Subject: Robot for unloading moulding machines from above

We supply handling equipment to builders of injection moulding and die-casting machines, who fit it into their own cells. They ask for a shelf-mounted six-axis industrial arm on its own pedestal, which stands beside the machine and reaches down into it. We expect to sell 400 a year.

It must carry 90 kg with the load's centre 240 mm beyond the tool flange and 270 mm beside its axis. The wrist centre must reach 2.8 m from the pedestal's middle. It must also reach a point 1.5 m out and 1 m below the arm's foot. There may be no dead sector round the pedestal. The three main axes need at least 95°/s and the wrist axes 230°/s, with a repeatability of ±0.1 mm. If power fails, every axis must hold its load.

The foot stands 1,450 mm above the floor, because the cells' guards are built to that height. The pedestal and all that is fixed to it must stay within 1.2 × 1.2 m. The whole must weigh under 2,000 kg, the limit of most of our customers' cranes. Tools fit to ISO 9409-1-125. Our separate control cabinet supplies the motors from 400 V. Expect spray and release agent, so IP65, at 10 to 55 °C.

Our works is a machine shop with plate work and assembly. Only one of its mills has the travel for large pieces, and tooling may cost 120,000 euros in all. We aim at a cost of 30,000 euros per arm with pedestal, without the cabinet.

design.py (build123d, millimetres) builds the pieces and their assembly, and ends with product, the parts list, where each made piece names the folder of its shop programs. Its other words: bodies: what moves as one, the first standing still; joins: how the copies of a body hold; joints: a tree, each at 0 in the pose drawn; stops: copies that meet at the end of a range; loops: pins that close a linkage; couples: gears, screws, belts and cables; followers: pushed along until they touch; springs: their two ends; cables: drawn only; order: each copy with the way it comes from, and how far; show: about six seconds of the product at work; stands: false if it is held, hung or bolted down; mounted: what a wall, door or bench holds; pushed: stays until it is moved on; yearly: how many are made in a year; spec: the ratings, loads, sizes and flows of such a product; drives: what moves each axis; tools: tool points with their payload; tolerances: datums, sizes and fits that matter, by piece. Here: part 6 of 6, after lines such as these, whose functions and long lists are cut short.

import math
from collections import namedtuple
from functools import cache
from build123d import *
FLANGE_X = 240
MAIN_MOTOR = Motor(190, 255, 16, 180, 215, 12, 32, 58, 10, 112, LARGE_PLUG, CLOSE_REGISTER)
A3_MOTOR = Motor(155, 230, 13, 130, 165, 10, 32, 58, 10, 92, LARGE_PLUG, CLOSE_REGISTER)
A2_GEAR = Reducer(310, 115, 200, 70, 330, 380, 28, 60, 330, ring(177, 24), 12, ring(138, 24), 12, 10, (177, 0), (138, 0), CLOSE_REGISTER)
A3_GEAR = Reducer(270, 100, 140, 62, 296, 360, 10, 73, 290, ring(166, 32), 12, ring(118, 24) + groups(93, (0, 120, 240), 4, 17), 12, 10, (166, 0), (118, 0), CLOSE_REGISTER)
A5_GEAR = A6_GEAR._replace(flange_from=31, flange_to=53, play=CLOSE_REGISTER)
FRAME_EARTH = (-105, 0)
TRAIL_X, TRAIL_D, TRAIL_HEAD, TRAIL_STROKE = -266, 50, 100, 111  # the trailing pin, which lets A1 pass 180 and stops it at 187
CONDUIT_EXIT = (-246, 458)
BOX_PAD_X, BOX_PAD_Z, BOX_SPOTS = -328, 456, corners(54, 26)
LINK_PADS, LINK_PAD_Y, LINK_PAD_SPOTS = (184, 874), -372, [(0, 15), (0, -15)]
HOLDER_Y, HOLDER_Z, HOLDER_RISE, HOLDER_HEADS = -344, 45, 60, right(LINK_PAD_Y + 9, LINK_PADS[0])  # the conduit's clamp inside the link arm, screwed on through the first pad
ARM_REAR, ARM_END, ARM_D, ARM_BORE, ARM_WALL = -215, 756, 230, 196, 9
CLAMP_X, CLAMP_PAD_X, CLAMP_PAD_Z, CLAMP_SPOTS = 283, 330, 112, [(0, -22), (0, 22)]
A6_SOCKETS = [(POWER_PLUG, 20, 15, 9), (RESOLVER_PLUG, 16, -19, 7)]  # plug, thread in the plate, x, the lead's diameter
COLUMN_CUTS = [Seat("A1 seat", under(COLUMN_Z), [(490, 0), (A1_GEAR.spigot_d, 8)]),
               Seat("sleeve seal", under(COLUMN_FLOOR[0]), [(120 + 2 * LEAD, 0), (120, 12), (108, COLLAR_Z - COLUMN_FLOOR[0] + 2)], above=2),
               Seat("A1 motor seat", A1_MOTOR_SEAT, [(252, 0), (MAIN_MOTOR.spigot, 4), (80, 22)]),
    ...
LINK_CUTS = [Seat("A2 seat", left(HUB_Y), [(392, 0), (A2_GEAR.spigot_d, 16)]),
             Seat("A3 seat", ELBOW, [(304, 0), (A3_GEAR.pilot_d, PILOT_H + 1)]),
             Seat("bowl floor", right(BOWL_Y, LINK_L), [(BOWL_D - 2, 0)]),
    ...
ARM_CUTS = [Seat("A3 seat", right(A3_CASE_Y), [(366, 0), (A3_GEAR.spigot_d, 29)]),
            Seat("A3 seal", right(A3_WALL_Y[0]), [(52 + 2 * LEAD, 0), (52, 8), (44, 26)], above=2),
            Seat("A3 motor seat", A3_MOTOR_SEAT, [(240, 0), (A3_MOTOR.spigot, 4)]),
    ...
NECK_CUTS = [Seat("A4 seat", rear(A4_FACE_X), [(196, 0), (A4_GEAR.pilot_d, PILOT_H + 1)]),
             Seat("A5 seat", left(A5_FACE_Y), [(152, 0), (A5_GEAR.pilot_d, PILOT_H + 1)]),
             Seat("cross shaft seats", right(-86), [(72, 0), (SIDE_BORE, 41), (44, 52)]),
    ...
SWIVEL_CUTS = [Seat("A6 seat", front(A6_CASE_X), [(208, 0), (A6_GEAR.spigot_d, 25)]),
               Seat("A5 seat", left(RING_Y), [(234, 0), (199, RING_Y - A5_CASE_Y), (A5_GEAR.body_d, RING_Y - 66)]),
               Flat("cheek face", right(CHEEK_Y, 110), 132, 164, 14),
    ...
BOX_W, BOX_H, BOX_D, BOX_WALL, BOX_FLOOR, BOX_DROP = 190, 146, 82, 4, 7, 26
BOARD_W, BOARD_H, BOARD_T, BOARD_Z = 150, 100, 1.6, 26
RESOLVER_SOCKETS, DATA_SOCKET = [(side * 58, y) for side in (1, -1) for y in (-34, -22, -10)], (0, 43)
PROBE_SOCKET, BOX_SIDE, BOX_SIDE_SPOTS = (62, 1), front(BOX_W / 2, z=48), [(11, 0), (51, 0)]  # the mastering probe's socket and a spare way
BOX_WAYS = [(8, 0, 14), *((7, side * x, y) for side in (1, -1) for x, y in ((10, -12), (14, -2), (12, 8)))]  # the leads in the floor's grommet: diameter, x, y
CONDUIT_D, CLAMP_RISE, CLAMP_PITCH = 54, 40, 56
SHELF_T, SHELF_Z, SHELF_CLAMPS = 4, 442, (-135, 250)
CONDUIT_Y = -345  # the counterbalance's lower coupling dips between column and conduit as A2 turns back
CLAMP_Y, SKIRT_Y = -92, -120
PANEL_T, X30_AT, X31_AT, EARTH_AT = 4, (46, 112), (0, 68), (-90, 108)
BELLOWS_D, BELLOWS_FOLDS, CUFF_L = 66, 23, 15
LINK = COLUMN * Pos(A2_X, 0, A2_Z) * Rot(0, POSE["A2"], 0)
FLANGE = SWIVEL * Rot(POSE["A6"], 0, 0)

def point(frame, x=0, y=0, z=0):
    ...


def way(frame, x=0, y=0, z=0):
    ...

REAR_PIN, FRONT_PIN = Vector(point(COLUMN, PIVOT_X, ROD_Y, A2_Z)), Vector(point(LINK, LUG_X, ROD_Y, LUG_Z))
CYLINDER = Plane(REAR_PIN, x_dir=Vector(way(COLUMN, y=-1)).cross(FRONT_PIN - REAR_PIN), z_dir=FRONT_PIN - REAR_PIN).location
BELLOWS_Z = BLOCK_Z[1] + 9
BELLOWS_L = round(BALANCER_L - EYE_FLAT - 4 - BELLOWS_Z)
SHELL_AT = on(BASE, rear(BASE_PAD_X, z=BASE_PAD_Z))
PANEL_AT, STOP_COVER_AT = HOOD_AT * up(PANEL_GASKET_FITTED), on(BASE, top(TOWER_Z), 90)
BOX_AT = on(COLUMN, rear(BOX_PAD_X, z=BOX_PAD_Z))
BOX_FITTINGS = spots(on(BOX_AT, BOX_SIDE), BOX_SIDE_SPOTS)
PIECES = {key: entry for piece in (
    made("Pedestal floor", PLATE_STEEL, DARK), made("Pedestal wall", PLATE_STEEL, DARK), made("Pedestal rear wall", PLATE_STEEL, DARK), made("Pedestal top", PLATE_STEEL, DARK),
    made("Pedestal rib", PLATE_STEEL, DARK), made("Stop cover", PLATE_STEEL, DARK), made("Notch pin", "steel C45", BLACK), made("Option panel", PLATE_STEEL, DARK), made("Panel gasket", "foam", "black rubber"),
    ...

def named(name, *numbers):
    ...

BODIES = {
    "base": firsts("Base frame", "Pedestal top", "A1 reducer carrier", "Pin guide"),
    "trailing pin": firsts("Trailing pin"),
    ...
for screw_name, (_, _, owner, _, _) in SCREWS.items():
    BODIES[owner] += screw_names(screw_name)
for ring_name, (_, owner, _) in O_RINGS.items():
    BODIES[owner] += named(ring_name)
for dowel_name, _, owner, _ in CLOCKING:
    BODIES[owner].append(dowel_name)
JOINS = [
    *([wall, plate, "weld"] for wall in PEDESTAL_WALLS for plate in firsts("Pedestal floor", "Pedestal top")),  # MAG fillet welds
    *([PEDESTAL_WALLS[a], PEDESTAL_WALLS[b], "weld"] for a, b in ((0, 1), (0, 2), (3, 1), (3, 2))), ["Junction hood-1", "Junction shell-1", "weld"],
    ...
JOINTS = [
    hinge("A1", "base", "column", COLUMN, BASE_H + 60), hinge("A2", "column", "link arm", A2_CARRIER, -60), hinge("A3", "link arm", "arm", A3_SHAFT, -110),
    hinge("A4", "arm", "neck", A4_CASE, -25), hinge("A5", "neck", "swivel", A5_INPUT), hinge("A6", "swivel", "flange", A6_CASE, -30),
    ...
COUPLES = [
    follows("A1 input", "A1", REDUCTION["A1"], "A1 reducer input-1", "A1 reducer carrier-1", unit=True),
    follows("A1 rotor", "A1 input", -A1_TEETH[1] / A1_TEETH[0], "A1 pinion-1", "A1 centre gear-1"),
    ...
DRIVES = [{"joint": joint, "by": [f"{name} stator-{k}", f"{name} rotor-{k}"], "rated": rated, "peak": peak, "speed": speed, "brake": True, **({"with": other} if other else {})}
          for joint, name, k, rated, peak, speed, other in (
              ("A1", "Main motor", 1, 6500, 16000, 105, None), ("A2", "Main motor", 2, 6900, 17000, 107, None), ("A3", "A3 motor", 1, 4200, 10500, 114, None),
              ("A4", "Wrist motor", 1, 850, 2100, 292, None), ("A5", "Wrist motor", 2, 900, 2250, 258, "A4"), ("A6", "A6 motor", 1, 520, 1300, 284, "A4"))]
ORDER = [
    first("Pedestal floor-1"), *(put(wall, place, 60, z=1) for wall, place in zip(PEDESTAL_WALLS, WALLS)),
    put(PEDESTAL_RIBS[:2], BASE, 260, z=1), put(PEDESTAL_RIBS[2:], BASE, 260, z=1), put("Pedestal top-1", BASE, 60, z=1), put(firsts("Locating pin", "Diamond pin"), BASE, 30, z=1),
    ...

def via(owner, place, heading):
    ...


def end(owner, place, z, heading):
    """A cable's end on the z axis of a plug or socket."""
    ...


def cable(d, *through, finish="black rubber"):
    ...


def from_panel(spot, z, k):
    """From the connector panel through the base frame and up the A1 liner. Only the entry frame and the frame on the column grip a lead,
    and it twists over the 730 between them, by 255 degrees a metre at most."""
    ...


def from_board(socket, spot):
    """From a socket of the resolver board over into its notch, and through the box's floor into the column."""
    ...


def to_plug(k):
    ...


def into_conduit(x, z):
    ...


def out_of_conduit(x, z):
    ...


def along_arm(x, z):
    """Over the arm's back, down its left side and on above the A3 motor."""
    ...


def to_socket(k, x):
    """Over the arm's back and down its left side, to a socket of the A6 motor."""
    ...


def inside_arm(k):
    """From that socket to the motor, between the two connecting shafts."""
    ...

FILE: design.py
CONDUIT_Z, ARM_CONDUIT_Z, CONDUIT_MOUTH, CONDUIT_END = SHELF_Z + CLAMP_RISE, CLAMP_PAD_Z + SHELF_T + CLAMP_RISE, -104, CLAMP_Y + 40
# Supply, all from the control cabinet (3 x 400 V, 22 A, fused at 25 A), which holds the six drives, the brake outputs and the two-channel stop circuit:
#   X30, motor rails, 400 V, each from its own drive, with earth: A1 and A2 20 A, peak 50 A, by 4 x 6 mm2; A3 14 A, peak 35 A, by 4 x 4 mm2; all three on 70 A contacts and M40 plugs
#        A4 and A5 8 A, peak 20 A, and A6 5 A, peak 13 A, by 4 x 1.5 mm2 and M23 plugs of 30 A; the resolvers' M17 plugs fit no power socket
#   X30, brake rail, 24 V 6 A: a pair in each motor's power lead; the stop circuit cuts the drives and this rail, and the brakes close
#   X31, 24 V 0.5 A and RS-485 to the resolver board, which makes 9 V and 3.3 V, excites the six resolvers with 3 V rms, reads them and the six winding sensors, and serves X32 for the mastering probe
#   A3 to A6: power in one jacket and four resolver leads run through the conduit, from the column through the link arm to the arm; A6's two leads end at sockets in the arm's wall
CABLES = [
    # From the second shelf clamp to the clamp in the link arm the conduit hangs free over 690, and is still slack with the link arm level. As A2 turns back it sags into a loop
    # of R 130 or more, which passes 13 under the counterbalance's lug at -120. It is corrugated, and drawn smooth and without its slack
    cable(CONDUIT_D, into_conduit(0, 0), via("column", (CONDUIT_EXIT[0] - 4, CONDUIT_Y + 115, CONDUIT_EXIT[1] + 2), (0, -1, 0.05)), via("column", (SHELF_CLAMPS[0], CONDUIT_Y, CONDUIT_Z), (1, 0, 0)),
          via("column", (SHELF_CLAMPS[1] + 20, CONDUIT_Y, CONDUIT_Z), (1, 0, 0)), *(via("link arm", (LINK_PADS[0] + x, HOLDER_Y + HOLDER_RISE, HOLDER_Z), (1, 0, 0)) for x in (-20, 20)),
          via("link arm", (600, -266, 0), (1, 0, 0)), via("link arm", (980, -262, 16), (1, -0.2, 0)), via("link arm", (1200, -346, -10), (1, -0.3, 0)),
          via("arm", (CLAMP_X, CLAMP_Y - 30, ARM_CONDUIT_Z), (0, 1, 0)), out_of_conduit(0, 0), finish="black plastic"),
    cable(24, *from_panel(X30_AT, -10, 0), via("column", (-98, 14, 588), (-1, 0.2, 0)), via("column", (-206, 2, 512), (-0.55, -0.55, -0.6)), into_conduit(9, 4)),
    cable(16, *from_panel((X30_AT[0] - 34, X30_AT[1]), -10, 1), via("column", (18, 80, 564), (0.15, 1, 0)), via("column", (90, 136, 526), (1, 0.1, -0.5)), via("column", (190, 140, 498), (1, 0, 0)),
          via("column", (268, 76, 500), (0.1, -1, 0.1)), to_plug(1)),
    cable(16, *from_panel((X30_AT[0] + 34, X30_AT[1]), -10, 2), via("column", (28, 66, 596), (0.15, 1, 0.1)), via("column", (110, 136, 596), (1, 0.05, 0)),
          via("column", (420, 108, 600), (1, -0.05, 0)), via("column", (580, 98, 612), (1, 0, 0.15)), to_plug(3)),
    cable(8, *from_panel(X31_AT, -6, 3), via("column", (-44, -42, 544), (-1, -0.2, 0)), via("column", (-150, -30, 480), (-1, 0.2, -0.5)), *([o, p, [-v for v in w]] for o, p, w in from_board(DATA_SOCKET, BOX_WAYS[0][1:])[::-1])),
    cable(6, end("base", PANEL_AT * Pos(*EARTH_AT), -12, -1), via("base", (-440, 0, 72), (0.35, -1, 0)), end("base", SHELL_AT * Pos(*FRAME_EARTH), 10, -1), finish="#8fb021 plastic"),
    cable(3, end("column", BOX_AT * Pos(PROBE_SOCKET[0], PROBE_SOCKET[1] + BOX_DROP), BOARD_Z + 9, 1), end("column", BOX_FITTINGS[0], -8, 1)),
    cable(7, *from_board(RESOLVER_SOCKETS[0], BOX_WAYS[1][1:]), via("column", (-120, 110, 470), (1, 0.3, 0)), via("column", (170, 152, 478), (1, 0, 0)), via("column", (292, 60, 486), (0, -1, 0.1)),
          via("column", (272, -30, 545), (-0.1, -0.3, 1)), to_plug(2)),
    cable(7, *from_board(RESOLVER_SOCKETS[1], BOX_WAYS[2][1:]), via("column", (-120, 116, 486), (1, 0.3, 0.1)), via("column", (160, 150, 556), (1, 0, 0.1)), via("column", (420, 112, 572), (1, -0.05, 0)),
          via("column", (585, 100, 568), (1, 0.05, -0.1)), to_plug(4)),
    *(cable(7, *from_board(socket, spot), via("column", (-262 + x / 2, spot[0] - 24, BOX_PAD_Z - spot[1] / 2 + z / 2), (0.6, -0.8, 0)), into_conduit(x, z))
      for socket, (_, *spot), (x, z) in zip(RESOLVER_SOCKETS[2:], BOX_WAYS[3:], ((-3, -15), (-10, 13), (-16, 3), (-13, -8)))),
    cable(13, *along_arm(0, -12), via("arm", (-98, 160, 78), (-0.15, 0, -1)), to_plug(5)),
    cable(7, *along_arm(12, -12), via("arm", (-118, 182, 50), (0, 0.15, -1)), to_plug(6)),
    cable(9, *along_arm(-13, 4), via("arm", (-150, 118, 62), (-1, -0.15, -0.6)), via("arm", (-225, 92, 22), (-1, -0.5, -0.2)), to_plug(7)),
    cable(7, *along_arm(-8, 15), via("arm", (-150, 122, 104), (-1, -0.15, -0.4)), via("arm", (-240, 92, 66), (-1, -0.45, -0.15)), to_plug(8)),
    cable(9, *along_arm(-1, 2), via("arm", (-152, 140, 20), (-0.3, 0, -1)), via("arm", (-208, 104, -122), (-0.7, -0.45, -0.55)), to_plug(9)),
    cable(7, *along_arm(3, 14), via("arm", (-166, 146, 40), (-0.4, 0, -1)), via("arm", (-234, 104, -80), (-0.75, -0.45, -0.5)), to_plug(10)),
    *(cable(d, *run) for k, ((*_, d), x) in enumerate(zip(A6_SOCKETS, (8, -3))) for run in (to_socket(k, x), inside_arm(k))),
]


# ---------------------------------------------------------------- tolerances
def close_seats(cuts, *seats):
    """H7 on each named seat's diameter. The first seat and its face are the datums; a third number is a seat's true position to them."""
    faces, features = [], []
    for name, d, *zone in seats:
        seat = next(f for f in cuts if f.name == name)
        depth = max(depth for wider, depth in seat.steps if wider > d)
        faces.append(point(seat.at.location, 0, d / 2 + 8, -depth))
        features.append({"at": point(seat.at.location, d / 2, 0, -depth - 3), "size": "H7", **{"position": value for value in zone}})
    return {"general": "ISO 2768-mK", "datums": [faces[0], features[0]["at"]], "features": features}

TOLERANCES = {
    "together": [["Wrist drum", "Wrist gear housing"], ["Base frame", "Stop cover"]],  # their dowel holes get a last pass of the reamer as a pair
    # the A2 and A3 motors' seats are set true to the reducers', which are probed through the shaft's hole
    "Rotating column": close_seats(COLUMN_CUTS, ("A2 seat", A2_GEAR.pilot_d), ("A2 motor seat", MAIN_MOTOR.spigot, 0.1), ("A1 motor seat", MAIN_MOTOR.spigot)),
    "Arm": close_seats(ARM_CUTS, ("A3 seat", A3_GEAR.spigot_d), ("A3 motor seat", A3_MOTOR.spigot, 0.1), ("wrist seat", ARM_BORE)),
    "Link arm": close_seats(LINK_CUTS, ("A2 seat", A2_GEAR.spigot_d), ("A3 seat", A3_GEAR.pilot_d)),
    "Wrist neck": close_seats(NECK_CUTS, ("A5 seat", A5_GEAR.pilot_d)),
    "Swivel housing": close_seats(SWIVEL_CUTS, ("A5 seat", A5_GEAR.body_d)),
}

product = {
    "name": "Shelf-mounted six-axis industrial robot arm",
    "yearly": 400,
    "pieces": PIECES,
    "bodies": BODIES,
    "joins": JOINS,
    "joints": JOINTS,
    "loops": [{"between": ["rod", "link arm"], "at": list(FRONT_PIN), "axis": way(LINK, y=1)}],
    "couples": COUPLES,
    "drives": DRIVES,
    "stops": [{"joint": "trailing stop", "at": side * TRAIL_STROKE, "between": ["Trailing pin-1", "Pin guide-1"]} for side in (1, -1)],
    "followers": [{"joint": "trailing stop", "between": ["Trailing pin-1", *named("A1 buffer", 1, 2)], "pushed": True}],
    # the bellows only stretches, and is one moulding with its cuffs; the pull is that of the oil and gas
    "springs": [{"copy": "Bellows-1", "from": ["cylinder", point(CYLINDER, z=BELLOWS_Z + CUFF_L)], "to": ["rod", point(CYLINDER, z=BELLOWS_Z + BELLOWS_L - 10)]}],
    # the rated load's centre lies 240 beyond the flange and 270 beside its axis
    "tools": [{"on": "Tool flange-1", "at": point(FLANGE, FLANGE_X), "payload_kg": 90}],
    "cables": CABLES,
    "order": ORDER,
    "tolerances": TOLERANCES,
    "stands": False,
    "mounted": ["Pedestal floor-1"],
    "show": [{"move": {"A2": -50, "A3": -15, "A5": 20}, "seconds": 1.3}, {"move": {"A1": -120, "A2": -95, "A3": 55, "A4": 90, "A5": -70}, "seconds": 1.6},
             {"move": {"A4": 0, "A5": 40, "A6": 180}, "seconds": 1}, {"move": {"A1": 0, "A2": -40, "A3": 0, "A5": 40, "A6": 0}, "seconds": 1.4}, {"move": {"A2": 0, "A5": 0}, "seconds": 0.9}],
    "spec": {"grams": 1804000, "volts": 400, "ip": 65, "celsius": [10, 55]},
}
